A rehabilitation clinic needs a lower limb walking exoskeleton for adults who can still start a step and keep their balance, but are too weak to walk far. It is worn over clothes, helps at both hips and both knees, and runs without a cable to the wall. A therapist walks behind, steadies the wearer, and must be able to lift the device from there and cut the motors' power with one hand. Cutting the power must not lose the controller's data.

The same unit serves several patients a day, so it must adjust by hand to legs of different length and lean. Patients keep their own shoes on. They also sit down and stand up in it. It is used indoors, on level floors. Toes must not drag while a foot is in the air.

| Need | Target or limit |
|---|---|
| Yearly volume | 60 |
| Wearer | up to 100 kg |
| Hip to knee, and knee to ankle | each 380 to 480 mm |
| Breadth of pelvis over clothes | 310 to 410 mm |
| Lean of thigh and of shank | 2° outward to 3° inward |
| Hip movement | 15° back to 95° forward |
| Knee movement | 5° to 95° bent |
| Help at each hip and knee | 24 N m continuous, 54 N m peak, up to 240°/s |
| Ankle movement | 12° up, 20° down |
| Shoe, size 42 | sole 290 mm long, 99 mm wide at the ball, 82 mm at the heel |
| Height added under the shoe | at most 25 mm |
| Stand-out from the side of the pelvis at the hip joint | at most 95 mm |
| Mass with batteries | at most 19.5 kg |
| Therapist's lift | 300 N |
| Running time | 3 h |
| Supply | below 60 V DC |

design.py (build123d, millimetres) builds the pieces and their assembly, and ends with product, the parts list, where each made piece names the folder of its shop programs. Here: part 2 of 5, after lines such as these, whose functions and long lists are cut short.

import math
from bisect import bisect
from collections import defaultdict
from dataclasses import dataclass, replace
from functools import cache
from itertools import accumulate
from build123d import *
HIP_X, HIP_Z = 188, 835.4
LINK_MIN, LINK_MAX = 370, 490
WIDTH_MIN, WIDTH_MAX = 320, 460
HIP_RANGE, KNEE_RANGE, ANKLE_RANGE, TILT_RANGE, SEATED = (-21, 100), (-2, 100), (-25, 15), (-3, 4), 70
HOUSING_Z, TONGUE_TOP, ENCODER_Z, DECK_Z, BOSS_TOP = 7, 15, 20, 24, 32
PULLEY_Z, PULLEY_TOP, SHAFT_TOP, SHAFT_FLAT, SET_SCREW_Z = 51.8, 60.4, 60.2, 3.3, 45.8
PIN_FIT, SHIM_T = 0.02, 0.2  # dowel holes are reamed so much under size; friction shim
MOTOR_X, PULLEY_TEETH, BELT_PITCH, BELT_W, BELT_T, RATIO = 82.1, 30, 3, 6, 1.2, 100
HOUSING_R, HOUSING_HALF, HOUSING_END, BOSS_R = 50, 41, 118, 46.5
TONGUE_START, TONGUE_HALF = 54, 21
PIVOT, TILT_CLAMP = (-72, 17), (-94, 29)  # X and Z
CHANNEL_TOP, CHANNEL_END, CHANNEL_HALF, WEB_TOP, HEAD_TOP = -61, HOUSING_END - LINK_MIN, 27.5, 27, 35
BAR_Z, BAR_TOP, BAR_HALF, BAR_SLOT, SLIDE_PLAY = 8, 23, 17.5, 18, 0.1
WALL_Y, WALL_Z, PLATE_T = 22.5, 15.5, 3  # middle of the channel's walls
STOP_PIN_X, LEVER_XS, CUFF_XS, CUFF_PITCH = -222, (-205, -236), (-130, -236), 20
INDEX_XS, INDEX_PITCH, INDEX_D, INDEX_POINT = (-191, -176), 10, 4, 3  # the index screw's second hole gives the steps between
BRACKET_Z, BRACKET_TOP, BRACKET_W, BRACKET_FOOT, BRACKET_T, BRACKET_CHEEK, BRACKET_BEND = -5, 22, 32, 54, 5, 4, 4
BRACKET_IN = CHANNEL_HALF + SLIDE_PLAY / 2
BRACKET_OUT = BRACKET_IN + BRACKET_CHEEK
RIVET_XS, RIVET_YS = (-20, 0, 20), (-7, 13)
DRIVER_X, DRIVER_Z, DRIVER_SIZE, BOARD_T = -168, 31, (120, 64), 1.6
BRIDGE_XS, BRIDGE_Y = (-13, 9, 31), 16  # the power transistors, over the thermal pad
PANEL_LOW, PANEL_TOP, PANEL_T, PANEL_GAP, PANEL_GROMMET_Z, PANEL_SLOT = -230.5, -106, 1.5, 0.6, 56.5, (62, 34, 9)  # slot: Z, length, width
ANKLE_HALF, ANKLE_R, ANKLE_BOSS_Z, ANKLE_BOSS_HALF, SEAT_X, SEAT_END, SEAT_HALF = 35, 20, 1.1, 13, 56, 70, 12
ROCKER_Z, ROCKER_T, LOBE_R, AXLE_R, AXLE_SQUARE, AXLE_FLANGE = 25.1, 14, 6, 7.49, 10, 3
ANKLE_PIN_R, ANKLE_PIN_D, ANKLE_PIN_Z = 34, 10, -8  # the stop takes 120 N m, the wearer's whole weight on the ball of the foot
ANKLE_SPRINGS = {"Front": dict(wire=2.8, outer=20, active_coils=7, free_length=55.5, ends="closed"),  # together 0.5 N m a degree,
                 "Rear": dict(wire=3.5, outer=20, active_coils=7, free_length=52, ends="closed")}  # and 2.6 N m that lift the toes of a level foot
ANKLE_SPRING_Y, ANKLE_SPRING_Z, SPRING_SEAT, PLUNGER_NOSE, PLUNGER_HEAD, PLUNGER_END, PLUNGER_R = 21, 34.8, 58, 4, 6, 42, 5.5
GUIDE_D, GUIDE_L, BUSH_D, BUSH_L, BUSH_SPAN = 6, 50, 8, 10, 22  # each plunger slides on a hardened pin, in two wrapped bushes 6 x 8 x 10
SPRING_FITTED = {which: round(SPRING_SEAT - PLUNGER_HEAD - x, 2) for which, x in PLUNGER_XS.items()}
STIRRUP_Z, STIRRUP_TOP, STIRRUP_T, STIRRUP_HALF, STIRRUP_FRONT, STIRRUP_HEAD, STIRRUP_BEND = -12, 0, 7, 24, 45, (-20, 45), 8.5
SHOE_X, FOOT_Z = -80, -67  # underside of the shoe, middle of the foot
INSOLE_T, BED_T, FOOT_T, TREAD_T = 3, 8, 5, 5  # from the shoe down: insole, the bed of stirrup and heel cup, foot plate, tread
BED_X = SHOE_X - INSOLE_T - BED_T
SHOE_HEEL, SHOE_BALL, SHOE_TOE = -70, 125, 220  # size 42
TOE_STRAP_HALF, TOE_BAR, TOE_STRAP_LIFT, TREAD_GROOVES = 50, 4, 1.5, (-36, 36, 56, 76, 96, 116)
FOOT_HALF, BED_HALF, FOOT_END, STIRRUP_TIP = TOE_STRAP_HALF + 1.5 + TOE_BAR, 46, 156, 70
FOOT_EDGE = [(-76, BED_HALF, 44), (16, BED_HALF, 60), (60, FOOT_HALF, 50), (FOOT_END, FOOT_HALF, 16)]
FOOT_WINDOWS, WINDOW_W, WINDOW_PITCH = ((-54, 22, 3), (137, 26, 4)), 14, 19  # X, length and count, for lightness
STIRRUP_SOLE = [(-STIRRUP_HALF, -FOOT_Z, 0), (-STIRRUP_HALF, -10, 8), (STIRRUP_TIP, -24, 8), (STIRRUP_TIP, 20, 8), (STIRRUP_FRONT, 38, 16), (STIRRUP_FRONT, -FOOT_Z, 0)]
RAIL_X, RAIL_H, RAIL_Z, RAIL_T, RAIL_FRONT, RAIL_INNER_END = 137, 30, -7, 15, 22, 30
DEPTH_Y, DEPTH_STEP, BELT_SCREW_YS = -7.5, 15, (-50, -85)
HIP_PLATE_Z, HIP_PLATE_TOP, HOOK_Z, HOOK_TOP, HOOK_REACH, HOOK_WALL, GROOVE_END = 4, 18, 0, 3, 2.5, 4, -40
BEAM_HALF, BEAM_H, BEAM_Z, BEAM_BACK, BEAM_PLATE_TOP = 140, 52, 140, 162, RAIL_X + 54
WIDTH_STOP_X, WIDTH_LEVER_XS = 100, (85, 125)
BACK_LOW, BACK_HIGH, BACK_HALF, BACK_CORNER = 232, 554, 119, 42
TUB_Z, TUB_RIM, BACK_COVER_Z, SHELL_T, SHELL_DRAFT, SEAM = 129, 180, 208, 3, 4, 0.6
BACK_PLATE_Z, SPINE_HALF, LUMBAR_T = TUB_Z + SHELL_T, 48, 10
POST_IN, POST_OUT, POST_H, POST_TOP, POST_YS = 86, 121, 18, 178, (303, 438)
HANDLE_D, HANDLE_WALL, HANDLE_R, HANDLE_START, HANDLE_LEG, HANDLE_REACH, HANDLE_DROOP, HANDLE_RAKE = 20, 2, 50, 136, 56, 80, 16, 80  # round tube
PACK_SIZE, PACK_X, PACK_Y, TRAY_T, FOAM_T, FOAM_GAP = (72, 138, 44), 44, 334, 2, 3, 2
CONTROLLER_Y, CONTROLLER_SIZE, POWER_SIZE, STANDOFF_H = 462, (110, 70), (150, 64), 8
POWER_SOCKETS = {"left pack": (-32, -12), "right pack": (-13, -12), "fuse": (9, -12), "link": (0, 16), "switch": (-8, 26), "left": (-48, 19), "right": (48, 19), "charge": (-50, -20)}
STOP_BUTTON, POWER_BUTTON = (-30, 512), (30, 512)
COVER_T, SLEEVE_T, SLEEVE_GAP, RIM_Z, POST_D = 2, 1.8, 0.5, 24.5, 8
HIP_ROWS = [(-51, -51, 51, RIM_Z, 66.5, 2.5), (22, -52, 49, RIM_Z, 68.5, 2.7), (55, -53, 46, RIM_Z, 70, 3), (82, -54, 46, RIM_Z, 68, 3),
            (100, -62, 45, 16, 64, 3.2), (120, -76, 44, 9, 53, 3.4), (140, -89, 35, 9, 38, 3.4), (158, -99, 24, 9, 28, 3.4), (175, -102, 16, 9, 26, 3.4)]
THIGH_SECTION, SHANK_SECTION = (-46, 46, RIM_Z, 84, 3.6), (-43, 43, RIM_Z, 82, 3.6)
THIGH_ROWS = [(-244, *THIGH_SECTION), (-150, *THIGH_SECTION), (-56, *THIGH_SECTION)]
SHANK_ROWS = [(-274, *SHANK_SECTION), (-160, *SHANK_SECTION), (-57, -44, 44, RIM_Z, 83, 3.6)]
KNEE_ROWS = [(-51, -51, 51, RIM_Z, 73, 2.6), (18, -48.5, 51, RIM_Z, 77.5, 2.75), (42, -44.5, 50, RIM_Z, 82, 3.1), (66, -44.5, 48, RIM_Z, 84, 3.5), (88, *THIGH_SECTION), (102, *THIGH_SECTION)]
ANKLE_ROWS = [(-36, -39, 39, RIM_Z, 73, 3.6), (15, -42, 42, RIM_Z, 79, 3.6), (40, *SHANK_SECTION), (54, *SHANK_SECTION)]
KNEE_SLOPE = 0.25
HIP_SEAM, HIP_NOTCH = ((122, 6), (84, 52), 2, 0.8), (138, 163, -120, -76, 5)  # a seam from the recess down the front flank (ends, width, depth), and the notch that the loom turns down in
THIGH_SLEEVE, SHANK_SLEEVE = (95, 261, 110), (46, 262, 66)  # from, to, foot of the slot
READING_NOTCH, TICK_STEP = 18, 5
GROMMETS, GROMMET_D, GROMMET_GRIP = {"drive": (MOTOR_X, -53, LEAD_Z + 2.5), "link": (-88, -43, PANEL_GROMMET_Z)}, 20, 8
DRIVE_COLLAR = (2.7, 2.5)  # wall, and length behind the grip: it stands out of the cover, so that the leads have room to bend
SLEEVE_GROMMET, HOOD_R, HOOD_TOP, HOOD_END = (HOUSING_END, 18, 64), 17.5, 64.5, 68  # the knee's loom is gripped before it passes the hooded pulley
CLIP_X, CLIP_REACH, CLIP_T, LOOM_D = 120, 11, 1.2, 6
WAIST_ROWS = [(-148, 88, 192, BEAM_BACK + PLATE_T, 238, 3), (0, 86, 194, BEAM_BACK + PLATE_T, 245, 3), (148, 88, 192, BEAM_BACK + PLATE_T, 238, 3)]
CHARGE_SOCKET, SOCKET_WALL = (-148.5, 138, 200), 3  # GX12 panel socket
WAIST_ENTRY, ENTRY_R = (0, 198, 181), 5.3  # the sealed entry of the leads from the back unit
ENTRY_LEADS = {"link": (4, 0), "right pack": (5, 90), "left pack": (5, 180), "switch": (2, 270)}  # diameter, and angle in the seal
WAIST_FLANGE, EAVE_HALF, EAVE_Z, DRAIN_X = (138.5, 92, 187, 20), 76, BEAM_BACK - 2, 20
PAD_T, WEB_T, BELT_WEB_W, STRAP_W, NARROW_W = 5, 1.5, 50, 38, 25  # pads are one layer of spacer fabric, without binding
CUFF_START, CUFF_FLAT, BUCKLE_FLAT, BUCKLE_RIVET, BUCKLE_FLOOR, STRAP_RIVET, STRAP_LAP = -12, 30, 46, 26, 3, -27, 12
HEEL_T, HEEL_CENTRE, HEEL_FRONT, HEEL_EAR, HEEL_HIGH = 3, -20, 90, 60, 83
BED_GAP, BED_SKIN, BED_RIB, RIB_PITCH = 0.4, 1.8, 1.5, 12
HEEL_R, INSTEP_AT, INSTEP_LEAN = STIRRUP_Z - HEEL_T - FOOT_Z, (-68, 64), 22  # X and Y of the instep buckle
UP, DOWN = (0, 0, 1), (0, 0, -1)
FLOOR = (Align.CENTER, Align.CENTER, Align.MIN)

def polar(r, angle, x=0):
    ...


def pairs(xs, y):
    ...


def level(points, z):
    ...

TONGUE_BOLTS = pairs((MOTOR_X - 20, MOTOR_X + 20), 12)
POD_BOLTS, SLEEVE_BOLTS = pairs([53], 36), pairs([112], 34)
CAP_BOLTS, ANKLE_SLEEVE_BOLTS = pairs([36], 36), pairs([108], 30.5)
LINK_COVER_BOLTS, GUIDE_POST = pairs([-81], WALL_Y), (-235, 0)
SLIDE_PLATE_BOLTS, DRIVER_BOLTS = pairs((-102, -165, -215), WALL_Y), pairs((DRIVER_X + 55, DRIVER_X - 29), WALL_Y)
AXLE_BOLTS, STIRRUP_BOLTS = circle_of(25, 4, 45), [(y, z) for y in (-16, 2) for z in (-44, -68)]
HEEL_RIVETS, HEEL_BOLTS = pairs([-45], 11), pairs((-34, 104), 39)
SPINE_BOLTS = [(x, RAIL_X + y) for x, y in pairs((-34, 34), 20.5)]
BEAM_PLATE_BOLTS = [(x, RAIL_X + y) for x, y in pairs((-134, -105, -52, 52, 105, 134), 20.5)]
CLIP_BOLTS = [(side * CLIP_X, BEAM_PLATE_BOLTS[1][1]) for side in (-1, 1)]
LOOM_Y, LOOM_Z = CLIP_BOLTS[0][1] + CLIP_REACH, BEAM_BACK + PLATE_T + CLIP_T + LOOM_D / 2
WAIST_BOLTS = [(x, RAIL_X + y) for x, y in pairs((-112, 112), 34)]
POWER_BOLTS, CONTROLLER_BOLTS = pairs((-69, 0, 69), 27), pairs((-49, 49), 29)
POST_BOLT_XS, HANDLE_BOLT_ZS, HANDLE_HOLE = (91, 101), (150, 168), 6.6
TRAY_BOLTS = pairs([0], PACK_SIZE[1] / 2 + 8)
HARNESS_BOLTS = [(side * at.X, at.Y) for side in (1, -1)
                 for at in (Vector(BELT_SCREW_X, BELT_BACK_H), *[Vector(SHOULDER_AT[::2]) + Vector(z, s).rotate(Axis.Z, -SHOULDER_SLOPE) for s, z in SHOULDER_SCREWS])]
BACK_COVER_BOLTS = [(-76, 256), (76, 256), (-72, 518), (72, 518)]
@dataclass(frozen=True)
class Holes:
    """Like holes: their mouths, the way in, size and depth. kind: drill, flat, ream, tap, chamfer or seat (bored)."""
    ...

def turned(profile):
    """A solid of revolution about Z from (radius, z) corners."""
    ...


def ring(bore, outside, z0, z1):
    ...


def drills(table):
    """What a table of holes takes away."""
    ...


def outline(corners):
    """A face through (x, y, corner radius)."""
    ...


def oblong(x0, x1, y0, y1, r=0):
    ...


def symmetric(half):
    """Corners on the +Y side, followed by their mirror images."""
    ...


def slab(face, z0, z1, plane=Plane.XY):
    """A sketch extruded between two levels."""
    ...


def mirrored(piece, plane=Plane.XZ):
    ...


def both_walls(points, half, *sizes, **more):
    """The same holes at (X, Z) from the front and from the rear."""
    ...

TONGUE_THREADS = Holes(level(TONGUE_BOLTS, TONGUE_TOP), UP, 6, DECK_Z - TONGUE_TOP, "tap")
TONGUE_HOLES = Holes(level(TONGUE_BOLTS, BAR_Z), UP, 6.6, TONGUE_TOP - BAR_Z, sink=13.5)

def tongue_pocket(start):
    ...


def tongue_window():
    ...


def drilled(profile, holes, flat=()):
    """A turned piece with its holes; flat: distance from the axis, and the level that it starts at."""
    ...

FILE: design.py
def flat_plate(face, z0, thickness, holes):
    with BuildPart() as plate:
        with BuildSketch(Plane.XY.offset(z0)):
            add(face)
            for d, points in holes:
                with Locations(*points):
                    Circle(d / 2, mode=Mode.SUBTRACT)
        extrude(amount=thickness)
    return plate.part


def make_slide_plate():
    plan = oblong(CHANNEL_END, -94, -CHANNEL_HALF, CHANNEL_HALF, 3) - oblong(-205, -175, -11, 11, 6) - oblong(-155, -112, -11, 11, 6)
    return flat_plate(plan, BAR_Z - PLATE_T, PLATE_T, [(4.5, SLIDE_PLATE_BOLTS), (3.4, [GUIDE_POST]), (5.3, [(STOP_PIN_X, 0)])])


BRACKET_HOLES = [*both_walls([(x, WALL_Z) for x in (-CUFF_PITCH / 2, CUFF_PITCH / 2)], BRACKET_OUT, 5.3, BRACKET_CHEEK),
                 Holes([(x, y, BRACKET_Z) for x in RIVET_XS for y in RIVET_YS], UP, 4.1, BRACKET_T)]


def make_cuff_bracket():
    """A saddle on both walls of the channel. It carries the drive's push to the leg, 165 N at the shin at rated torque and 370 N at peak, as 600 N of shear in each cheek."""
    floor, (rear, front) = BRACKET_Z + BRACKET_T, RIVET_YS
    half = [(BRACKET_OUT, BRACKET_Z, 2 * BRACKET_BEND), (BRACKET_OUT, BRACKET_TOP, 0), (BRACKET_IN, BRACKET_TOP, 0), (BRACKET_IN, floor, BRACKET_BEND)]
    edge = [(BRACKET_W / 2, -BRACKET_OUT, 0), (BRACKET_W / 2, rear - 13, 5.5), (BRACKET_FOOT / 2, rear - 4, 6), (BRACKET_FOOT / 2, front + 4, 6), (BRACKET_W / 2, front + 9, 5.5), (BRACKET_W / 2, BRACKET_OUT, 0)]
    with BuildPart() as bracket:
        add(slab(outline([*half, *[(-y, z, r) for y, z, r in half[::-1]]]), -BRACKET_FOOT / 2, BRACKET_FOOT / 2, Plane.YZ))
        add(slab(outline([*edge, *[(-x, y, r) for x, y, r in edge[::-1]]]), BRACKET_Z, BRACKET_TOP), mode=Mode.INTERSECT)
        add(drills(BRACKET_HOLES), mode=Mode.SUBTRACT)
    return bracket.part


def clamp_lever(stud):
    """Flat lever on an M8 stud, whose brass tip (at the origin) bears on the slide. The handle lifts off its teeth to swing back."""
    with BuildPart() as lever:
        add(turned([(0, 0), (3.2, 0), (4, 0.8), (4, stud), (7, stud), (7, stud + 11), (6, stud + 12), (0, stud + 12)]))
        add(slab(outline(symmetric([(0, 6, 0), (45, 4.5, 4)])), stud + 7, stud + 11))
    return lever.part


def make_tilt_lever():
    """Clamping lever M6 x 20, its hub's underside on z = 0. The hub lifts the handle over the link's cover."""
    with BuildPart() as lever:
        add(turned([*shank(6, 20), (3, 0), (6.5, 0), (6.5, 16), (5.5, 17), (0, 17)]))
        add(slab(outline(symmetric([(0, 5, 0), (45, 4.5, 4)])), 12, 16))
    return lever.part


def make_index_screw():
    """Its dog point, below z = 0, stands in a hole of the slide bar and locks the link's length."""
    with BuildPart() as screw:
        add(turned([(0, -INDEX_POINT), (INDEX_D / 2 - 0.4, -INDEX_POINT), (INDEX_D / 2, 0.4 - INDEX_POINT), (INDEX_D / 2, 0), (2.6, 0), (3, 0.4), (3, 32), (6, 32), (10.5, 35), (10.5, 42), (9, 43.5), (0, 43.5)]))
        with Locations((0, 0, 32)), PolarLocations(12.5, 6):
            Cylinder(3.6, 12, align=FLOOR, mode=Mode.SUBTRACT)
    return screw.part


# ======== Ankle and foot ========
ANKLE_BLOCK_HOLES = [
    Holes([(0, 0, DECK_Z)], DOWN, 17, DECK_Z - ANKLE_BOSS_Z, "seat", sink=17.8),  # flanged bushes 15 x 17, H7
    Holes([(ANKLE_PIN_R, 0, ANKLE_BOSS_Z)], UP, ANKLE_PIN_D - PIN_FIT, DECK_Z - ANKLE_BOSS_Z, "ream", sink=ANKLE_PIN_D + 0.8),
    Holes(level(CAP_BOLTS + ANKLE_SLEEVE_BOLTS, HOUSING_Z), UP, 3.4, DECK_Z - HOUSING_Z, counterbore=(6.2, 6)),
    Holes(level(pairs([SEAT_X], ANKLE_SPRING_Y), ANKLE_SPRING_Z), (1, 0, 0), 20.5, SPRING_SEAT - SEAT_X, "flat", True),
    Holes(level(pairs([SEAT_END], ANKLE_SPRING_Y), ANKLE_SPRING_Z), (-1, 0, 0), GUIDE_D - 0.03, SEAT_END - SPRING_SEAT, "ream", sink=GUIDE_D + 0.6),
    replace(TONGUE_THREADS, at=TONGUE_THREADS.at[:2], depth=11, blind=True), replace(TONGUE_THREADS, at=TONGUE_THREADS.at[2:])]


def make_ankle_block():
    seat = ANKLE_SPRING_Y + SEAT_HALF
    edge = [(HOUSING_END, ANKLE_HALF, 5), (102, ANKLE_HALF, 5), (96, CHANNEL_HALF, 7), (SEAT_END + 8, CHANNEL_HALF, 7), (SEAT_END + 2, seat, 4), (48, seat, 7), (41, HOUSING_HALF, 4), (31, HOUSING_HALF, 6), (-ANKLE_R, 12, 16)]
    with BuildPart() as block:
        add(slab(outline(symmetric(edge)), HOUSING_Z, DECK_Z))
        add(slab(oblong(-ANKLE_BOSS_HALF, ANKLE_PIN_R + ANKLE_BOSS_HALF, -ANKLE_BOSS_HALF, ANKLE_BOSS_HALF, 12), ANKLE_BOSS_Z, HOUSING_Z))
        for side in (1, -1):
            add(slab(oblong(SEAT_X, SEAT_END, side * 7, side * seat, 1), DECK_Z, ANKLE_SPRING_Z + SEAT_HALF))
            pocket = [(-30, ANKLE_BOSS_HALF, 0), (TONGUE_START - 5, ANKLE_BOSS_HALF, 6.5), (TONGUE_START - 5, 30, 6.5), (28, 30, 3), (28, 60, 0), (-30, 60, 0)]
            add(slab(outline([(x, side * y, r) for x, y, r in pocket]), HOUSING_Z, DECK_Z - 4), mode=Mode.SUBTRACT)
        add(slab(oblong(SEAT_END + 1, MOTOR_X + 13, -20, 20, 6.5), HOUSING_Z, DECK_Z), mode=Mode.SUBTRACT)
        add(tongue_pocket(TONGUE_START - 0.5), mode=Mode.SUBTRACT)
        add(drills(ANKLE_BLOCK_HOLES), mode=Mode.SUBTRACT)
    return block.part


AXLE_Z, AXLE_TOP = STIRRUP_Z - AXLE_FLANGE, ROCKER_Z + ROCKER_T - 0.3
ANKLE_AXLE = [(0, AXLE_Z), (17.5, AXLE_Z), (18, AXLE_Z + 0.5), (18, STIRRUP_Z), (AXLE_R, STIRRUP_Z), (AXLE_R, ROCKER_Z), (6.1, ROCKER_Z), (6.1, AXLE_TOP - 0.5), (5.6, AXLE_TOP), (0, AXLE_TOP)]
ANKLE_AXLE_HOLES = [Holes([(0, 0, AXLE_TOP)], DOWN, 5, 10, "tap", True), Holes(level(AXLE_BOLTS, AXLE_Z), UP, 4.5, AXLE_FLANGE, sink=9)]


def make_ankle_axle():
    """Its square end carries the rocker and only the springs' torque, 14 N m at most."""
    with BuildPart() as axle:
        add(drilled(ANKLE_AXLE, ANKLE_AXLE_HOLES))
        with BuildSketch(Plane.XY.offset(ROCKER_Z)):
            Circle(AXLE_SQUARE)
            Rectangle(AXLE_SQUARE, AXLE_SQUARE, mode=Mode.SUBTRACT)
        extrude(amount=ROCKER_T, mode=Mode.SUBTRACT)
    return axle.part


def make_ankle_rocker():
    """Its two lobes bear on the plungers, with a film of molybdenum grease."""
    with BuildPart() as rocker:
        with BuildSketch(Plane.XY.offset(ROCKER_Z)) as plan:
            Circle(9.5)
            Rectangle(LOBE_R, 2 * ANKLE_SPRING_Y)
            with Locations(*pairs([0], ANKLE_SPRING_Y)):
                Circle(LOBE_R)
            fillet([v for v in plan.vertices() if abs(abs(v.X) - LOBE_R / 2) < 0.01], 3.2)
            RectangleRounded(AXLE_SQUARE + 0.06, AXLE_SQUARE + 0.06, 1.6, mode=Mode.SUBTRACT)
        extrude(amount=ROCKER_T)
    return rocker.part


PLUNGER = [(0, 0), (PLUNGER_R - 0.3, 0), (PLUNGER_R, 0.3), (PLUNGER_R, PLUNGER_NOSE), (9.5, PLUNGER_NOSE), (9.5, PLUNGER_HEAD), (6.2, PLUNGER_HEAD), (6.2, PLUNGER_HEAD + 2.5),
           (PLUNGER_R, PLUNGER_HEAD + 4.5), (PLUNGER_R, PLUNGER_END - 0.5), (PLUNGER_R - 0.5, PLUNGER_END), (0, PLUNGER_END)]
PLUNGER_HOLES = [Holes([(0, 0, PLUNGER_END)], DOWN, GUIDE_D + 0.5, PLUNGER_END - PLUNGER_NOSE, blind=True),
                 Holes([(0, 0, PLUNGER_END)], DOWN, BUSH_D, BUSH_SPAN, "ream", True, BUSH_D + 0.6),  # wrapped bushes, H7
                 Holes([(PLUNGER_R, 0, PLUNGER_HEAD + 7)], (-1, 0, 0), 1.5, 3)]  # vent


def make_spring_plunger():
    """Keeps its spring straight. Its nose is less than one guide length from its bushes, so that the lobe's wipe can't cock it."""
    return drilled(PLUNGER, PLUNGER_HOLES)


def make_plunger_bush():
    bore, r = GUIDE_D / 2 + 0.02, BUSH_D / 2
    return turned([(bore, 0), (r - 0.2, 0), (r, 0.6), (r, BUSH_L - 0.6), (r - 0.2, BUSH_L), (bore, BUSH_L)])


def ankle_spring(which):
    coil = ANKLE_SPRINGS[which]
    return ring(coil["outer"] - 2 * coil["wire"], coil["outer"], 0, SPRING_FITTED[which])


def make_front_ankle_spring():
    return ankle_spring("Front")


def make_rear_ankle_spring():
    return ankle_spring("Rear")


def stirrup_holes(s):
    return [Holes([(0, 0, STIRRUP_TOP)], DOWN, 15, STIRRUP_TOP - STIRRUP_Z, "ream", sink=15.6), Holes(level(AXLE_BOLTS, STIRRUP_TOP), DOWN, 4, STIRRUP_TOP - STIRRUP_Z, "tap"),
            Holes(level(HEEL_RIVETS, STIRRUP_Z + STIRRUP_T), DOWN, 4.1, STIRRUP_T), Holes([(BED_X, s * y, z) for y, z in STIRRUP_BOLTS], (1, 0, 0), 5, BED_T, "tap")]


def stirrup(s):
    """The ankle's pin runs in the slot in its head, whose ends are the stops. Its foot lies on the foot plate and reaches forward under the arch:
    with the weight on the ball of the foot the plate bears on that tip, and the screws stand where it is hardly bent."""
    (neck, top), face, inner = STIRRUP_HEAD, STIRRUP_Z + STIRRUP_T, FOOT_Z - BED_HALF
    section = [(top, STIRRUP_Z, 0), (top, STIRRUP_TOP, 0), (neck, STIRRUP_TOP, 6), (neck - 12, face, 10), (BED_X, face, STIRRUP_BEND + STIRRUP_T), (BED_X, inner, 0), (BED_X + BED_T, inner, 0),
               (BED_X + BED_T, STIRRUP_Z, STIRRUP_BEND)]
    side = [(top, -STIRRUP_HALF, 10), (top, STIRRUP_HALF, 14), (-44, STIRRUP_HALF, 20), (-70, STIRRUP_FRONT, 8), (BED_X, STIRRUP_FRONT, 0), (BED_X, -STIRRUP_HALF, 0)]
    play = math.degrees(0.25 / ANKLE_PIN_R)
    start, end = sorted(s * angle for angle in ANKLE_RANGE)
    with BuildPart() as part:
        add(slab(outline([(x, s * y, r) for x, y, r in side]), STIRRUP_Z - STIRRUP_BEND, STIRRUP_TOP))
        add(slab(outline([(s * x, FOOT_Z + y, r) for x, y, r in STIRRUP_SOLE]), BED_X, BED_X + BED_T, Plane.YZ))
        add(slab(outline(section), -STIRRUP_TIP, STIRRUP_TIP, Plane.XZ), mode=Mode.INTERSECT)
        with BuildSketch(Plane.XY.offset(STIRRUP_TOP)):
            SlotArc(Edge.make_circle(ANKLE_PIN_R, start_angle=start + play, end_angle=end - play), ANKLE_PIN_D + 0.5)
        extrude(amount=ANKLE_PIN_Z - 1 - STIRRUP_TOP, mode=Mode.SUBTRACT)
        add(drills(stirrup_holes(s)), mode=Mode.SUBTRACT)
    return part.part


def make_left_stirrup():
    return stirrup(1)


def make_right_stirrup():
    return stirrup(-1)


# Foot plate, tread, heel cup and insole lie flat: X toward the toes, Y toward the left foot's stirrup.
def foot_plate_holes(s):
    return [Holes([(y, s * (z - FOOT_Z), 0) for y, z in STIRRUP_BOLTS], UP, 5.5, FOOT_T, sink=11.2), Holes(level(HEEL_BOLTS, FOOT_T), DOWN, 4, FOOT_T, "tap")]


def foot_plate_blank():
    """It ends behind the toes, so that the shoe still rolls."""
    with BuildSketch() as plan:
        add(outline(symmetric(FOOT_EDGE)))
        with Locations(*pairs([SHOE_BALL], FOOT_HALF - TOE_BAR - FOOT_T / 2)):
            SlotOverall(NARROW_W + FOOT_T + 1, FOOT_T, mode=Mode.SUBTRACT)
        for x, length, count in FOOT_WINDOWS:
            with Locations((x, 0)), GridLocations(0, WINDOW_PITCH, 1, count):
                SlotOverall(length, WINDOW_W, mode=Mode.SUBTRACT)
    return slab(plan.sketch, 0, FOOT_T)


def foot_plate(s):
    with BuildPart() as plate:
        add(foot_plate_blank())
        add(drills(foot_plate_holes(s)), mode=Mode.SUBTRACT)
    return plate.part


def make_left_foot_plate():
    return foot_plate(1)


def make_right_foot_plate():
    return foot_plate(-1)


def make_tread():
    """Runs under the whole plate and over the heads of its screws."""
    with BuildSketch() as plan:
        add(outline(symmetric(FOOT_EDGE)))
        with Locations(*pairs([SHOE_BALL], FOOT_HALF)):  # room to thread the toe strap
            RectangleRounded(NARROW_W + 6, 20, 3, mode=Mode.SUBTRACT)
        with Locations(*[(x, 0) for x in TREAD_GROOVES]):
            SlotOverall(66, 9, rotation=90, mode=Mode.SUBTRACT)
    return flat_plate(plan.sketch, -TREAD_T / 2, TREAD_T, [])


def make_sensor_insole():
    """As wide as the shoe, which stands on nothing else."""
    return flat_plate(outline(symmetric([(SHOE_HEEL, BED_HALF, 44), (FOOT_END - 2, BED_HALF, 14)])), -INSOLE_T / 2, INSOLE_T, [])


@cache
def make_left_heel_cup():
    """Its floor is a bed for the whole insole, level with the stirrup's foot and cored from below. Its ears carry the instep strap and its buckle."""
    def trough(half, floor, r):
        with BuildPart() as form:
            add(slab(outline(symmetric([(HEEL_CENTRE - half, half, half - 1), (HEEL_FRONT + 10, half, 0)])), floor, HEEL_HIGH))
            fillet(form.edges().group_by(Axis.Z)[0], r)
        return form.part
    half, ear = HEEL_R + HEEL_T, Vector(INSTEP_AT) + Vector(polar(BUCKLE_RIVET, INSTEP_LEAN))
    side = [(-90, 0, 0), (HEEL_FRONT, 0, 0), (HEEL_FRONT, HEEL_EAR, 14), (STIRRUP_FRONT - 20, HEEL_EAR, 40), (HEEL_CENTRE, HEEL_EAR + 6, 20), (HEEL_CENTRE - 30, HEEL_HIGH, 40), (-90, HEEL_HIGH, 0)]
    bed = outline(symmetric([(SHOE_HEEL, BED_HALF, 44), (FOOT_END, BED_HALF, 14)]))
    room = offset(outline(STIRRUP_SOLE), BED_GAP)
    core = offset(bed, -BED_RIB) - offset(room, BED_RIB)
    with BuildPart() as cup:
        add(trough(half, 0, HEEL_T + 2))
        add(trough(HEEL_R, BED_T, 1.5), mode=Mode.SUBTRACT)
        add(slab(outline(side), -2 * half, 2 * half, Plane.XZ), mode=Mode.INTERSECT)
        add(slab(bed, 0, BED_T))
        add(slab(room, 0, BED_T + STIRRUP_BEND), mode=Mode.SUBTRACT)
        with BuildSketch():
            add(core)
            with Locations(*[(x, 0) for x in range(SHOE_HEEL + RIB_PITCH, FOOT_END, RIB_PITCH)]):
                Rectangle(BED_RIB, 2 * half, mode=Mode.SUBTRACT)
            with Locations(*HEEL_BOLTS):
                Circle(7.5, mode=Mode.SUBTRACT)
        extrude(amount=BED_T - BED_SKIN, mode=Mode.SUBTRACT)
        add(slab(oblong(-5, 5, BED_T - 0.5, BED_T + 5, 2), -90, SHOE_HEEL + 4, Plane.YZ), mode=Mode.SUBTRACT)  # way of the insole's lead and its plug
        rivets = [(y, x - BED_X) for x, y in (*HEEL_RIVETS, (ear.X, ear.Y))]
        outer, inner = both_walls(rivets, half, 4.1, HEEL_T)
        add(drills([outer, replace(inner, at=inner.at[-1:]), Holes(level(HEEL_BOLTS, BED_T), DOWN, 4.5, BED_T, sink=9)]), mode=Mode.SUBTRACT)
    return cup.part


def make_right_heel_cup():
    return mirrored(make_left_heel_cup())


def make_shoe_sole():
    return flat_plate(outline(symmetric([(SHOE_HEEL, 41, 38), (SHOE_BALL + 4, 49.5, 90), (SHOE_TOE, 43, 42)])), 0, 18, [])


def make_shoe_upper():
    rows = [(SHOE_HEEL + 2, -41, 41, 18, 96, 3), (0, -43, 43, 18, 100, 3), (48, -45, 45, 18, 97, 2.6), (92, -47, 47, 18, 76, 2.4), (SHOE_BALL, -48, 48, 18, 59, 2.4), (SHOE_TOE - 3, -45, 45, 18, 50, 2.4)]
    with BuildPart() as shoe:
        add(hull(rows, start=(36, "dome"), end=(44, "dome")))
        with BuildSketch(Plane.XY.offset(24)):  # the opening for the foot
            with Locations((-8, 0)):
                Ellipse(46, 32)
        extrude(amount=100, mode=Mode.SUBTRACT)
    return shoe.part


# ======== Covers ========
def section(x, y0, y1, rim, crown, n):
    """An arch across X on the rim line. n: 2 is an ellipse, 3 full, 6 nearly square."""
    y, half, high = (y0 + y1) / 2, (y1 - y0) / 2, crown - rim
    turns = [k * math.pi / 400 for k in range(401)]
    fine = [Vector(x, y + half * math.copysign(abs(math.cos(t)) ** (2 / n), math.cos(t)), rim + high * (math.sin(t) ** (2 / n) if 0 < k < 400 else 0)) for k, t in enumerate(turns)]
    run = [0, *accumulate((b - a).length for a, b in zip(fine, fine[1:]))]
    spots = [(bisect(run, s := run[-1] * k / 14) - 1, s) for k in range(1, 14)]
    points = [fine[0], *(fine[i] + (fine[i + 1] - fine[i]) * ((s - run[i]) / (run[i + 1] - run[i])) for i, s in spots), fine[-1]]
    arch = Edge.make_spline(points, [Vector(0, 0, way * run[-1] / 14) for way in (1, -1)], parameters=list(range(15)), scale=False)
    return Wire([arch, Edge.make_line(fine[-1], fine[0])])


def closing(row, depth, how, slope=0):
    """Rows that close an end over depth: a "dome", or "flat" with an edge of that radius. Its crown runs out with the slope."""
    x, y0, y1, rim, crown, n = row
    y, rows = (y0 + y1) / 2, []
    for f in (0.12, 0.2, 0.3, 0.4, 0.5, 0.6, 0.7, 0.8, 0.87, 0.93, 0.97, 0.99, 1):
        size, edge = (f, 0) if how == "dome" else (1, abs(depth) * (1 - f))
        short = depth * math.sqrt(1 - f * f)
        rows.append((x + depth - short, y + (y0 - y) * size + edge, y + (y1 - y) * size - edge, rim, rim + (crown - slope * short - rim) * size - edge, n))
    return rows


def even(rows, count=30):
    """Rows at even steps, on curves that pass through the given ones and never overshoot them."""
    steps = [math.hypot(b[0] - a[0], max(abs(v - u) for u, v in zip(a[1:5], b[1:5]))) for a, b in zip(rows, rows[1:])]
    rates = [[(v - u) / h for u, v in zip(a, b)] for a, b, h in zip(rows, rows[1:], steps)]
    slopes = [rates[0], *([2 * p * q / (p + q) if p * q > 0 else 0 for p, q in zip(a, b)] for a, b in zip(rates, rates[1:])), rates[-1]]
    out = []
    for i in range(count):
        s, k = i * sum(steps) / (count - 1), 0
        while k < len(steps) - 1 and s > steps[k]:
            s, k = s - steps[k], k + 1
        t, h = s / steps[k], steps[k]
        out.append([(1 + 2 * t) * (1 - t) ** 2 * a + t * (1 - t) ** 2 * h * p + t * t * (3 - 2 * t) * b + t * t * (t - 1) * h * q for a, b, p, q in zip(rows[k], rows[k + 1], slopes[k], slopes[k + 1])])
    return out


def hull(rows, wall=0, start=None, end=None):
    """A smooth solid along X through the rows; with a wall, the room inside it, which runs past the rim and past open ends."""
    def inset(k, column):
        a, b = rows[max(k - 1, 0)], rows[min(k + 1, len(rows) - 1)]
        return wall * math.hypot(1, (b[column] - a[column]) / (b[0] - a[0]))
    laid = [(x, y0 + inset(k, 1), y1 - inset(k, 2), rim, crown - inset(k, 4), n) for k, (x, y0, y1, rim, crown, n) in enumerate(rows)]
    for way, how in ((1, start), (-1, end)):
        first, *rest = laid[::way]
        first = (first[0] + way * (wall if how else -bool(wall)), *first[1:])
        laid = ((closing(first, way * (how[0] - wall), *how[1:]) if how else [first]) + rest)[::way]
    return Solid.make_loft([section(x, y0, y1, rim - bool(wall), crown, n) for x, y0, y1, rim, crown, n in even(laid)])


def insert_holes(points, z):
    return drills([Holes(level(points, z), UP, 4, 8)])


def lugs(points, reach):
    """Bosses for M3 inserts that stand on a housing's deck and are tied to the cover's wall at Y = reach."""
    return [slab(oblong(x - POST_D / 2, x + POST_D / 2, *sorted((y - math.copysign(POST_D / 2, y), math.copysign(reach, y))), 3), DECK_Z, DECK_Z + 10) for x, y in points]


def shell(rows, fittings, **ends):
    """A hollow cover, with the fittings that stand inside it."""
    with BuildPart() as cover:
        add(hull(rows, **ends))
        add(hull(rows, COVER_T, **ends), mode=Mode.SUBTRACT)
        within = hull(rows, COVER_T / 2, **ends)
        add([fitting & within for fitting in fittings])
    return cover.part


def grommet_at(name, s=1):
    """Under a grommet's head, with Z outward."""
    x, y, z = GROMMETS[name]
    return Plane((x, s * y, z), UP, (0, -s, 0))


def sleeve_grommet(s):
    x, y, z = SLEEVE_GROMMET
    return Plane((x, -s * y, z), UP, (1, 0, 0))


def cable_collar(seat, wall, inner, outer=0):
    """The seat of a grommet, whose lip catches behind it."""
    return seat.location * ring(0, GROMMET_D + 2 * wall, -GROMMET_GRIP - inner, outer)


def cable_window(seat):
    r, lip = GROMMET_D / 2, GROMMET_D / 2 + 1.2
    return seat.location * turned([(0, -GROMMET_GRIP - 3), (lip, -GROMMET_GRIP - 3), (lip, -GROMMET_GRIP), (r, -GROMMET_GRIP), (r, GROMMET_GRIP), (0, GROMMET_GRIP)])


def grommet(ways, squeeze=0.4):
    r = GROMMET_D / 2
    with BuildPart() as part:
        add(turned([(0, -GROMMET_GRIP - 2.5), (r - 1, -GROMMET_GRIP - 2.5), (r + squeeze + 0.6, -GROMMET_GRIP), (r + squeeze, -GROMMET_GRIP), (r + squeeze, 0), (r - 1, 1.5), (0, 1.5)]))
        with BuildSketch():
            add(ways)
        extrude(amount=2 * GROMMET_GRIP, both=True, mode=Mode.SUBTRACT)
    return part.part


def make_grommet():
    """Its slot is narrower than the leads, and takes the pull off their plugs; the thin encoder lead has a rubber sleeve there."""
    return grommet(SlotOverall(GROMMET_D - 3, 4.6))


def make_loom_clip():
    """Nylon P-clip, drawn closed about its screw; the loom runs along X."""
    with BuildPart() as clip:
        with BuildSketch(Plane.YZ):
            add(oblong(-5, CLIP_REACH, 0, 2 * CLIP_T))
            with Locations((CLIP_REACH, LOOM_D / 2 + CLIP_T)):
                Circle(LOOM_D / 2 + CLIP_T)
                Circle(LOOM_D / 2, mode=Mode.SUBTRACT)
        extrude(amount=5, both=True)
        Hole(2.2)
    return clip.part


POD_END, LINK_END = (51, "dome"), (34, "dome")


def depth_recess(wall):
    """The hollow in the hip cover that the depth screw is reached in; with a wall, its outside."""
    return slab(oblong(RAIL_X - 16 - wall, RAIL_X + 13 + wall, DEPTH_Y - 13.5 - wall, DEPTH_Y + 26.5 + wall, 8 + wall), HIP_PLATE_TOP + 0.3 + COVER_T - wall, 70)

@cache
def make_left_hip_cover():
    ends, ((x0, y0), (x1, y1), width, depth) = dict(start=POD_END, end=(12, "dome")), HIP_SEAM
    with BuildPart() as cover:
        guards = [slab(oblong(HOUSING_END - 1, HOUSING_END + 1, -80, 60), DECK_Z, 80), slab(oblong(30, HOUSING_END, -80, 1 - HOUSING_HALF), RIM_Z, RIM_Z + COVER_T)]  # keep fingers from the belt
        add(shell(HIP_ROWS, lugs(POD_BOLTS + SLEEVE_BOLTS, 75) + guards + [depth_recess(COVER_T)], **ends))
        add(cable_collar(grommet_at("drive"), *DRIVE_COLLAR))
        add(insert_holes(POD_BOLTS + SLEEVE_BOLTS, DECK_Z), mode=Mode.SUBTRACT)
        add([depth_recess(0), Pos(RAIL_X, DEPTH_Y) * ring(0, 17, HIP_PLATE_TOP, DECK_Z)], mode=Mode.SUBTRACT)
        add(cable_window(grommet_at("drive")), mode=Mode.SUBTRACT)
        add(slab(oblong(*HIP_NOTCH), 0, 60), mode=Mode.SUBTRACT)
        add(slab(outline([(x0, y0, 0), (x1, y1, 0), (x1 + width, y1, 0), (x0 + width, y0, 0)]), 0, 80) - hull(HIP_ROWS, depth, **ends), mode=Mode.SUBTRACT)
    return cover.part


@cache
def make_left_knee_cover():
    with BuildPart() as cover:
        add(shell(KNEE_ROWS, lugs(POD_BOLTS, 60), start=(*POD_END, KNEE_SLOPE)))
        add(cable_collar(grommet_at("drive"), *DRIVE_COLLAR))
        add(insert_holes(POD_BOLTS, DECK_Z), mode=Mode.SUBTRACT)
        add(cable_window(grommet_at("drive")), mode=Mode.SUBTRACT)
    return cover.part


def link_cover(rows):
    bolts, low = [*LINK_COVER_BOLTS, GUIDE_POST], rows[0][0]
    posts = [Pos(x, y) * ring(0, POST_D, WEB_TOP, 90) for x, y in bolts]
    with BuildPart() as cover:
        add(shell(rows, posts + [cable_collar(grommet_at("link"), COVER_T, 0, GROMMET_GRIP)], end=LINK_END))
        add(insert_holes(bolts, WEB_TOP), mode=Mode.SUBTRACT)
        for side in (1, -1):  # the knuckle shows through the cover
            add(slab(outline([(-50, 0, 0), (-50, 26, 0), (-90, 41, 9), (PANEL_TOP, 41, 9), (PANEL_TOP, 0, 0)]), side * 26.8, side * 60, Plane.XZ), mode=Mode.SUBTRACT)
        add(slab(oblong(PIVOT[0], -50, -30, 30), 0, WEB_TOP + 0.5), mode=Mode.SUBTRACT)
        add(slab(outline([(low - 5, 0, 0), (low + READING_NOTCH, 0, 0), (low + READING_NOTCH, 46, 4), (low - 5, 50, 0)]), -60, -26, Plane.XZ), mode=Mode.SUBTRACT)  # the scale is read here
        add(cable_window(grommet_at("link")), mode=Mode.SUBTRACT)
    return cover.part


@cache
def make_left_thigh_cover():
    return link_cover(THIGH_ROWS)


@cache
def make_left_shank_cover():
    return link_cover(SHANK_ROWS)


def make_right_hip_cover():
    return mirrored(make_left_hip_cover())


def make_right_knee_cover():
    return mirrored(make_left_knee_cover())


def make_right_thigh_cover():
    return mirrored(make_left_thigh_cover())


def make_right_shank_cover():
    return mirrored(make_left_shank_cover())


def make_ankle_cap():
    with BuildPart() as cap:
        add(shell(ANKLE_ROWS, lugs(CAP_BOLTS, 55), start=(22, "flat")))
        add(insert_holes(CAP_BOLTS, DECK_Z), mode=Mode.SUBTRACT)
    return cap.part


def sleeve(outer, span, bolts, cover_end):
    """Slides inside a link cover, whose post runs in its slot. The ticks give the link's length."""
    (y0, y1, rim, crown, n), (start, end, slot), inset = outer, span, COVER_T + SLEEVE_GAP
    with BuildPart() as part:
        extrude(Face(section(start, y0 + inset, y1 - inset, rim, crown - inset, n)), end - start, dir=(1, 0, 0))
        extrude(Face(section(start, y0 + inset + SLEEVE_T, y1 - inset - SLEEVE_T, rim - 1, crown - inset - SLEEVE_T, n)), end - start, dir=(1, 0, 0), mode=Mode.SUBTRACT)
        add(lugs(bolts, y1 - inset - 0.5))
        add(insert_holes(bolts, DECK_Z), mode=Mode.SUBTRACT)
        add(slab(oblong(slot, end + 10, -POST_D / 2 - 0.4, POST_D / 2 + 0.4, 4), crown - 12, crown), mode=Mode.SUBTRACT)
        for length in range(LINK_MIN, LINK_MAX + 1, TICK_STEP):
            with Locations(*level(pairs([length + cover_end + READING_NOTCH], y1 - inset), rim + 3)):
                Box(0.8, 1.2, 6 if length % (2 * TICK_STEP) else 11, align=FLOOR, mode=Mode.SUBTRACT)
    return part.part


def make_thigh_sleeve():
    """A bulkhead shuts the knee drive off. It has a grommet seat for either leg's loom, and carries a hood over the motor's pulley and belt"""
    (y0, y1, rim, crown, n), wall_x, inset = THIGH_SECTION, SLEEVE_GROMMET[0] - PANEL_T, COVER_T + SLEEVE_GAP + SLEEVE_T / 2

    def hood(r, top):
        return slab(outline(symmetric([(HOOD_END, r, 0), (MOTOR_X + r, r, r - 0.5)])), PULLEY_Z, top)
    with BuildPart() as part:
        extrude(Face(section(wall_x, y0 + inset, y1 - inset, rim, crown - inset, n)), PANEL_T, dir=(1, 0, 0))
        add(sleeve(THIGH_SECTION, THIGH_SLEEVE, SLEEVE_BOLTS, THIGH_ROWS[0][0]))
        add([hood(HOOD_R + PANEL_T, HOOD_TOP + PANEL_T), slab(oblong(MOTOR_X, wall_x, -2, 2), PULLEY_Z, HOOD_TOP + PANEL_T)])
        add([cable_collar(sleeve_grommet(s), PANEL_T, 0) for s in (1, -1)])
        add([hood(HOOD_R, HOOD_TOP), *[cable_collar(sleeve_grommet(s), 0, 0) for s in (1, -1)]], mode=Mode.SUBTRACT)
    return part.part


def make_shank_sleeve():
    return sleeve(SHANK_SECTION, SHANK_SLEEVE, ANKLE_SLEEVE_BOLTS, SHANK_ROWS[0][0])


def inner_panel(outer):
    """Shuts the driver in: a wing each side from the channel to the cover's rim, and two bulkheads with a tie along the crown. The sleeve slides over the lower one"""
    (y0, y1, rim, crown, n), (slot_z, *slot) = outer, PANEL_SLOT
    floor, side, in_sleeve = rim - PANEL_GAP - PANEL_T, CHANNEL_HALF + 0.1, COVER_T + SLEEVE_GAP + SLEEVE_T + PANEL_GAP
    with BuildPart() as panel:
        add(slab(oblong(PANEL_LOW, PANEL_TOP, y0 + 0.5, y1 - 0.5), floor, floor + PANEL_T))
        add(slab(oblong(PANEL_LOW, PANEL_TOP, -side - PANEL_T, side + PANEL_T), floor, WEB_TOP))
        add(slab(oblong(PANEL_LOW, PANEL_TOP, -6, 6), crown - in_sleeve - 3, crown - in_sleeve - 0.5))
        for x, inset in ((PANEL_LOW, in_sleeve), (PANEL_TOP - PANEL_T, COVER_T + PANEL_GAP)):
            extrude(Face(section(x, y0 + inset, y1 - inset, rim - 1, crown - inset, n)), PANEL_T, dir=(1, 0, 0))
        with Locations(Plane((PANEL_TOP, 0, PANEL_GROMMET_Z), UP, (1, 0, 0))):
            add(ring(0, GROMMET_D + 2 * PANEL_T, -GROMMET_GRIP, 0))
            add(ring(0, GROMMET_D, -GROMMET_GRIP, 0), mode=Mode.SUBTRACT)
        with BuildSketch(Plane.YZ.offset(PANEL_LOW)), Locations((0, slot_z)):  # the cable to the joint below
            SlotOverall(*slot)
        extrude(amount=PANEL_T, mode=Mode.SUBTRACT)
        add(slab(oblong(CHANNEL_END, CHANNEL_TOP, -side, side), BAR_Z, WEB_TOP), mode=Mode.SUBTRACT)
    return panel.part


def make_thigh_panel():
    return inner_panel(THIGH_SECTION)


def make_shank_panel():
    return inner_panel(SHANK_SECTION)


ENTRY_SEAT = Plane(WAIST_ENTRY, (1, 0, 0), (0, 1, 0))


def make_entry_seal():
    """Its holes close on the leads."""
    return grommet([Pos(*polar(ENTRY_R, -angle)) * Face(Wire.make_circle(d / 2 - 0.1)) for d, angle in ENTRY_LEADS.values()], squeeze=0.9)


def make_waist_cover():
    """Drip-proof: a flange shuts it against the beam plate, an eave lies over that joint, the leads come in through a seal, and it drains at the bottom."""
    rim, (x, y, z), (half, *flange) = WAIST_ROWS[0][3], CHARGE_SOCKET, WAIST_FLANGE
    fittings = [*[Pos(*at) * ring(0, POST_D, rim, 250) for at in WAIST_BOLTS], slab(oblong(-160, 160, 0, 250) - oblong(-half, half, *flange), rim, rim + COVER_T)]
    eave = [(BEAM_PLATE_TOP + 0.3, EAVE_Z, 0), (BEAM_PLATE_TOP + 4, EAVE_Z, 1), (BEAM_PLATE_TOP + 4, rim + COVER_T, 1), (BEAM_PLATE_TOP + 0.3, rim + COVER_T, 0)]
    way = LOOM_D / 2 + 0.2
    with BuildPart() as cover:
        add(shell(WAIST_ROWS, fittings, start=(26, "flat"), end=(26, "flat")))
        add([slab(outline(eave), -EAVE_HALF, EAVE_HALF, Plane.YZ), cable_collar(ENTRY_SEAT, COVER_T, 0)])
        add([*insert_holes(WAIST_BOLTS, rim), cable_window(ENTRY_SEAT)], mode=Mode.SUBTRACT)
        add(slab(oblong(LOOM_Y - way, LOOM_Y + way, rim - 10, LOOM_Z + way, LOOM_D / 2), -160, 160, Plane.YZ), mode=Mode.SUBTRACT)  # ways of the leg looms
        add(drills([Holes([(side * DRAIN_X, flange[0], rim + 4) for side in (1, -1)], (0, -1, 0), 3, 10)]), mode=Mode.SUBTRACT)
        add(slab(Pos(y, z) * Face(Wire.make_circle(10)), x, x + SOCKET_WALL, Plane.YZ))
        add(drills([Holes([CHARGE_SOCKET], (1, 0, 0), 12.4, SOCKET_WALL)]), mode=Mode.SUBTRACT)
    return cover.part


# ======== Pelvis and back unit ========
HIP_PLATE_HOLES = [replace(TONGUE_HOLES, at=level(TONGUE_BOLTS, HIP_PLATE_Z), depth=TONGUE_TOP - HIP_PLATE_Z), Holes(level(pairs([RAIL_X], DEPTH_Y), HIP_PLATE_TOP), DOWN, 8.4, HIP_PLATE_TOP - BAR_Z)]


def make_hip_plate():
    """Hangs the hip drive on the pelvic arm: its T-slot slides on from the front and holds the leg. The depth screw clamps it at one of three holes."""
    low, high, half = RAIL_X - RAIL_H / 2, RAIL_X + RAIL_H / 2, TONGUE_HALF - 0.03
    with BuildPart() as plate:
        add(slab(outline(symmetric([(TONGUE_START, half, 7), (high + HOOK_WALL, half, 2)])), HOOK_Z, HIP_PLATE_TOP))
        add(slab(oblong(0, HOUSING_END + 0.2, -30, 30), TONGUE_TOP, HIP_PLATE_TOP), mode=Mode.SUBTRACT)
        add(slab(oblong(0, low - 2 * HOOK_WALL, -30, 30), HOOK_Z, HIP_PLATE_Z), mode=Mode.SUBTRACT)
        add(slab(oblong(low + HOOK_REACH, high - HOOK_REACH, -30, 30), HOOK_Z, HOOK_TOP), mode=Mode.SUBTRACT)
        add(slab(oblong(low, high, -30, 30), HOOK_TOP, BAR_Z), mode=Mode.SUBTRACT)
        add(slab(tongue_window(), HIP_PLATE_Z, TONGUE_TOP), mode=Mode.SUBTRACT)
        add(drills(HIP_PLATE_HOLES), mode=Mode.SUBTRACT)
    return plate.part


PELVIC_ARM_HOLES = [Holes([(0, DEPTH_Y + k * DEPTH_STEP, BAR_Z) for k in (-1, 0, 1)], DOWN, 8, RAIL_T, "tap"), Holes([(0, y, BAR_Z) for y in BELT_SCREW_YS], DOWN, 4, RAIL_T, "tap"),
                    Holes([(0, y, BAR_Z) for y in (-67.5, -102.5)], DOWN, 16, RAIL_T)]  # for lightness
WIDTH_IN, WIDTH_OUT = HIP_X - WIDTH_MIN / 2, WIDTH_MAX / 2 - HIP_X


def make_pelvic_arm():
    """Drawn about its middle plane; it is turned over for the right side. The ends of its slot limit the width."""
    inner_end, stop = RAIL_INNER_END - HIP_X, WIDTH_STOP_X - HIP_X
    back, front = -BEAM_BACK + SLIDE_PLAY / 2, -BEAM_BACK + RAIL_T - SLIDE_PLAY / 2
    plan = [(RAIL_FRONT, RAIL_Z, 3), (RAIL_FRONT, BAR_Z, 3), (back, BAR_Z, 25), (back, inner_end, 1), (front, inner_end, 1), (front, RAIL_Z, 10)]
    with BuildPart() as arm:
        add(slab(outline(plan), (SLIDE_PLAY - RAIL_H) / 2, (RAIL_H - SLIDE_PLAY) / 2, Plane.YZ))
        add(slab(oblong(-7, 7, stop - WIDTH_OUT - 2.5, stop + WIDTH_IN + 2.5, 6.5), BEAM_Z, BEAM_BACK, Plane.XZ), mode=Mode.SUBTRACT)
        groove = oblong(GROOVE_END, RAIL_FRONT + 5, HOOK_Z - 0.4, HOOK_TOP + SLIDE_PLAY, 1.7)  # for the hip plate's hooks
        add([slab(groove, side * RAIL_H / 2, side * (RAIL_H / 2 - HOOK_REACH - 0.3), Plane.YZ) for side in (1, -1)], mode=Mode.SUBTRACT)
        add(drills(PELVIC_ARM_HOLES), mode=Mode.SUBTRACT)
    return arm.part


WIDTH_PINS = [(side * WIDTH_STOP_X, RAIL_X) for side in (-1, 1)]
CROSSBEAM_HOLES = [Holes(level(BEAM_PLATE_BOLTS + CLIP_BOLTS, BEAM_BACK), DOWN, 4, 9, "tap", True), Holes(level(SPINE_BOLTS, BEAM_Z), UP, 6, 14, "tap", True),
                   Holes(level(WIDTH_PINS, BEAM_Z), UP, 5 - PIN_FIT, BEAM_BACK - RAIL_T - BEAM_Z, "ream", sink=5.6),
                   Holes([(side * x, RAIL_X + BEAM_H / 2, BEAM_BACK - RAIL_T / 2) for x in WIDTH_LEVER_XS for side in (1, -1)], (0, -1, 0), 8, (BEAM_H - RAIL_H) / 2, "tap")]


def make_crossbeam():
    with BuildPart() as beam:
        add(slab(oblong(-BEAM_HALF, BEAM_HALF, RAIL_X - BEAM_H / 2, RAIL_X + BEAM_H / 2, 2), BEAM_Z, BEAM_BACK))
        add(slab(oblong(-BEAM_HALF, BEAM_HALF, RAIL_X - RAIL_H / 2, RAIL_X + RAIL_H / 2), BEAM_BACK - RAIL_T, BEAM_BACK), mode=Mode.SUBTRACT)
        for x0, x1 in ((-92, -46), (-24, 24), (46, 92)):  # for lightness
            add(slab(oblong(x0, x1, RAIL_X - 13, RAIL_X + 13, 7), BEAM_Z, BEAM_BACK - RAIL_T - 2.5), mode=Mode.SUBTRACT)
        add(drills(CROSSBEAM_HOLES), mode=Mode.SUBTRACT)
    return beam.part


POWER_POSTS = [(x, RAIL_X + y) for x, y in POWER_BOLTS]
CLINCH_HOLES = [Holes(level(POWER_POSTS, BEAM_BACK), UP, 4.2, PLATE_T)]


def beam_plate_blank():
    return flat_plate(oblong(-BEAM_HALF, BEAM_HALF, RAIL_X - 48, BEAM_PLATE_TOP, 22), BEAM_BACK, PLATE_T, [(4.5, BEAM_PLATE_BOLTS + CLIP_BOLTS), (3.4, WAIST_BOLTS), (5.3, WIDTH_PINS)])


def make_beam_plate():
    with BuildPart() as plate:
        add(beam_plate_blank())
        add(drills(CLINCH_HOLES), mode=Mode.SUBTRACT)
    return plate.part


POST_BOLTS = [(side * x, y) for y in POST_YS for side in (1, -1) for x in POST_BOLT_XS]
TRAY_POSTS = [(side * PACK_X + x, PACK_Y + y) for side in (1, -1) for x, y in TRAY_BOLTS]
CONTROLLER_POSTS = [(x, CONTROLLER_Y + y) for x, y in CONTROLLER_BOLTS]
BACK_PLATE_T = BEAM_Z - BACK_PLATE_Z
BACK_PLATE_HOLES = [Holes(level(POST_BOLTS, BACK_PLATE_Z), UP, 4.5, BACK_PLATE_T, sink=9), Holes(level(SPINE_BOLTS, BACK_PLATE_Z), UP, 6.6, BACK_PLATE_T, sink=13.5),
                    Holes(level(TRAY_POSTS + HARNESS_BOLTS + BACK_COVER_BOLTS, BACK_PLATE_Z), UP, 4, BACK_PLATE_T, "tap"), Holes(level(CONTROLLER_POSTS, BACK_PLATE_Z), UP, 3, BACK_PLATE_T, "tap")]


def back_plate_plan():
    half = [(SPINE_HALF, RAIL_X - 32, 6), (SPINE_HALF, BACK_LOW + 14, 6), (86, BACK_LOW + 14, 10), (109, 291, 10), (109, 316, 6), (55, 316, 12), (55, 424, 12), (109, 424, 6), (109, 449, 6),
            (95, 453, 8), (95, 494, 12), (78, 527, 8)]
    with BuildSketch() as plan:
        add(outline([*half, *[(-x, y, r) for x, y, r in half[::-1]]]))
        for window in ((-22, 22, RAIL_X - 24, RAIL_X + 8), (-34, 34, 278, 420), (-41, 41, 430, 518)):
            add(oblong(*window, 10), mode=Mode.SUBTRACT)
        for side in (1, -1):
            add(oblong(side * 57, side * 73, 448, 506, 7), mode=Mode.SUBTRACT)
            add(oblong(side * 66, side * 88, 266, 292, 10), mode=Mode.SUBTRACT)
    return plan.sketch


def make_back_plate():
    with BuildPart() as plate:
        add(slab(back_plate_plan(), BACK_PLATE_Z, BEAM_Z))
        add(drills(BACK_PLATE_HOLES), mode=Mode.SUBTRACT)
    return plate.part


def back_form(floor, edge, inset=0):
    """The drafted shape of a back shell between the rim and its floor; with an inset, the tool that it is formed over."""
    way = math.copysign(1, floor - TUB_RIM)
    with BuildPart() as form:
        plan = Pos(0, 0, TUB_RIM + way * SEAM / 2) * oblong(inset - BACK_HALF, BACK_HALF - inset, BACK_LOW + inset, BACK_HIGH - inset, BACK_CORNER - inset).face()
        extrude(plan if way > 0 else -plan, abs(floor - TUB_RIM) - SEAM / 2 - inset, taper=SHELL_DRAFT)
        fillet(form.edges().group_by(Axis.Z)[-1 if way > 0 else 0], edge - inset)
    return form.part


TUB_EDGE, BACK_COVER_EDGE = 6, 16
TUB_NOTCHES = [(-SPINE_HALF - 6.5, SPINE_HALF + 6.5, BACK_LOW - 20, BACK_LOW + 16, BACK_PLATE_Z),
               *[(*sorted((side * (BACK_HALF - 16), side * (BACK_HALF + 20))), y - POST_H / 2 - 1, y + POST_H / 2 + 1, BEAM_Z - 1) for side in (1, -1) for y in POST_YS]]
TUB_HOLES = [Holes(level(HARNESS_BOLTS, BACK_PLATE_Z), DOWN, 4.5, SHELL_T)]
BACK_COVER_HOLES = [Holes(level(BACK_COVER_BOLTS, BACK_COVER_Z), DOWN, 4.5, SHELL_T), Holes(level([STOP_BUTTON, POWER_BUTTON], BACK_COVER_Z), DOWN, 16.25, SHELL_T)]


def make_back_tub():
    with BuildPart() as tub:
        add(back_form(TUB_Z, TUB_EDGE))
        add(back_form(TUB_Z, TUB_EDGE, SHELL_T), mode=Mode.SUBTRACT)
        for *plan, floor in TUB_NOTCHES:
            add(slab(oblong(*plan), floor, TUB_RIM), mode=Mode.SUBTRACT)
        add(drills(TUB_HOLES), mode=Mode.SUBTRACT)
    return tub.part


def make_back_cover():
    with BuildPart() as cover:
        add(back_form(BACK_COVER_Z, BACK_COVER_EDGE))
        add(back_form(BACK_COVER_Z, BACK_COVER_EDGE, SHELL_T), mode=Mode.SUBTRACT)
        add(drills(BACK_COVER_HOLES), mode=Mode.SUBTRACT)
    return cover.part


HANDLE_POST_HOLES = [Holes([(x, 0, BEAM_Z) for x in POST_BOLT_XS], UP, 4, 9.5, "tap", True), Holes([(POST_OUT, 0, z) for z in HANDLE_BOLT_ZS], (-1, 0, 0), 6, 11.5, "tap", True)]


def make_handle_post():
    with BuildPart() as post:
        add(slab(outline([(POST_IN, BEAM_Z, 0), (POST_OUT, BEAM_Z, 0), (POST_OUT, POST_TOP, 2), (POST_OUT - 18, POST_TOP, 4), (POST_IN, BEAM_Z + 14, 4)]), -POST_H / 2, POST_H / 2, Plane.XZ))
        add(drills(HANDLE_POST_HOLES), mode=Mode.SUBTRACT)
    return post.part


def handle_track():
    """From the upper post round the grip to the lower one, in the plane of (backward, down)."""
    def track(grip, back):
        return (HANDLE_LEG, (HANDLE_R, HANDLE_DROOP), HANDLE_REACH, (HANDLE_R, HANDLE_RAKE - HANDLE_DROOP), grip, (HANDLE_R, 180 + HANDLE_DROOP - HANDLE_RAKE), back, (HANDLE_R, -HANDLE_DROOP), HANDLE_LEG)
    miss = Vector(0, POST_YS[1] - POST_YS[0]) - walk(track(0, 0), math.inf)[0]
    a, b = Vector(polar(1, HANDLE_RAKE)), Vector(polar(1, 180 + HANDLE_DROOP))
    return track(miss.cross(b).Z / a.cross(b).Z, a.cross(miss).Z / a.cross(b).Z)


def make_handle():
    track = handle_track()
    with BuildPart() as handle:
        with BuildSketch(Plane.YZ):
            Circle(HANDLE_D / 2)
            Circle(HANDLE_D / 2 - HANDLE_WALL, mode=Mode.SUBTRACT)
        sweep(path=Wire(trace(track, 0, run_of(track), 0)))
        with Locations(*[(z - HANDLE_START, y) for z in HANDLE_BOLT_ZS for y in (0, POST_YS[1] - POST_YS[0])]):
            Cylinder(HANDLE_HOLE / 2, 2 * HANDLE_D, mode=Mode.SUBTRACT)
    return handle.part


PLUG_R, PLUG_END = HANDLE_D / 2 - HANDLE_WALL - 0.15, HANDLE_BOLT_ZS[1] - HANDLE_START + 10
HANDLE_PLUG = [(0, -3), (8, -3), (HANDLE_D / 2, -1), (HANDLE_D / 2, 0), (PLUG_R, 0), (PLUG_R, PLUG_END - 1), (PLUG_R - 1, PLUG_END), (0, PLUG_END)]
HANDLE_PLUG_HOLES = [Holes([(PLUG_R, 0, z - HANDLE_START) for z in HANDLE_BOLT_ZS], (-1, 0, 0), HANDLE_HOLE, 2 * PLUG_R)]


def make_handle_plug():
    """Fills the tube's end, so that its screws clamp through solid metal."""
    return drilled(HANDLE_PLUG, HANDLE_PLUG_HOLES)


def make_battery():
    with BuildPart() as pack:
        Box(*PACK_SIZE, align=FLOOR)
        fillet(pack.edges().filter_by(Axis.X), 8)
    return pack.part


def make_battery_tray():
    x, y, top = PACK_SIZE[0] / 2 + 0.3, PACK_SIZE[1] / 2 + 0.3, PACK_SIZE[2] + FOAM_GAP
    with BuildPart() as tray:
        add(slab(oblong(-x - TRAY_T, x + TRAY_T, -y - TRAY_T, y + TRAY_T, 3), 0, top + TRAY_T))
        add(slab(oblong(-9, 9, -y - 13, y + 13, 5), 0, 4))
        add(slab(oblong(-x, x, -y, y), 0, top), mode=Mode.SUBTRACT)
        for side in (1, -1):  # windows for air and for the lead
            add(slab(oblong(9 - x, x - 9, side * 6, side * (y - 12), 6), top, top + TRAY_T), mode=Mode.SUBTRACT)
        add(drills([Holes(level(TRAY_BOLTS, 0), UP, 4.5, 4)]), mode=Mode.SUBTRACT)
    return tray.part


def board(size, bolts, *pegs):
    return flat_plate(oblong(-size[0] / 2, size[0] / 2, -size[1] / 2, size[1] / 2), 0, BOARD_T, [(3.2, bolts), *pegs])


DRIVER_HOLES = [(x - DRIVER_X, y) for x, y in DRIVER_BOLTS]


def make_driver_board():
    return board(DRIVER_SIZE, DRIVER_HOLES)


def make_power_board():
    return board(POWER_SIZE, POWER_BOLTS, (2.4, [POWER_SOCKETS["fuse"]]))


def make_controller_board():
    return board(CONTROLLER_SIZE, CONTROLLER_BOLTS)


def make_thermal_pad():
    """Drawn 1 thicker than the gap that it is squeezed into."""
    return slab(oblong(BRIDGE_XS[0] - 9, BRIDGE_XS[-1] + 9, BRIDGE_Y - 6, BRIDGE_Y + 7), WEB_TOP - DRIVER_Z - 1, 0)


def panel_body(collar, high):
    """The body of a button for a 16 mm panel hole, with its collar on z = 0."""
    return turned([(0, -28), (7.2, -28), (7.2, -9), (8, -9), (8, 0), (collar / 2, 0), (collar / 2, high - 0.5), (collar / 2 - 0.5, high), (0, high)])


def make_charge_socket():
    """GX12 panel socket with two pins, its flange behind z = 0."""
    with BuildPart() as socket:
        add(turned([(0, -6.5), (6, -6.5), (6, -2), (7.5, -2), (7.5, 0), (6, 0), (6, 9.5), (4.8, 9.5), (4.8, 0), (0, 0)]))
        with Locations(*level(pairs([0], 2.7), -10)):
            Cylinder(0.5, 17, align=FLOOR)
    return socket.part


def make_stop_button_head():
    return turned([(0, 5), (6, 5), (6, 13), (15, 15), (15, 23), (11, 27), (0, 27)])


# ======== Cuffs, straps and harness ========
def length_of(leg, lift=0):
    return (leg[0] + lift) * math.radians(abs(leg[1])) if isinstance(leg, tuple) else leg
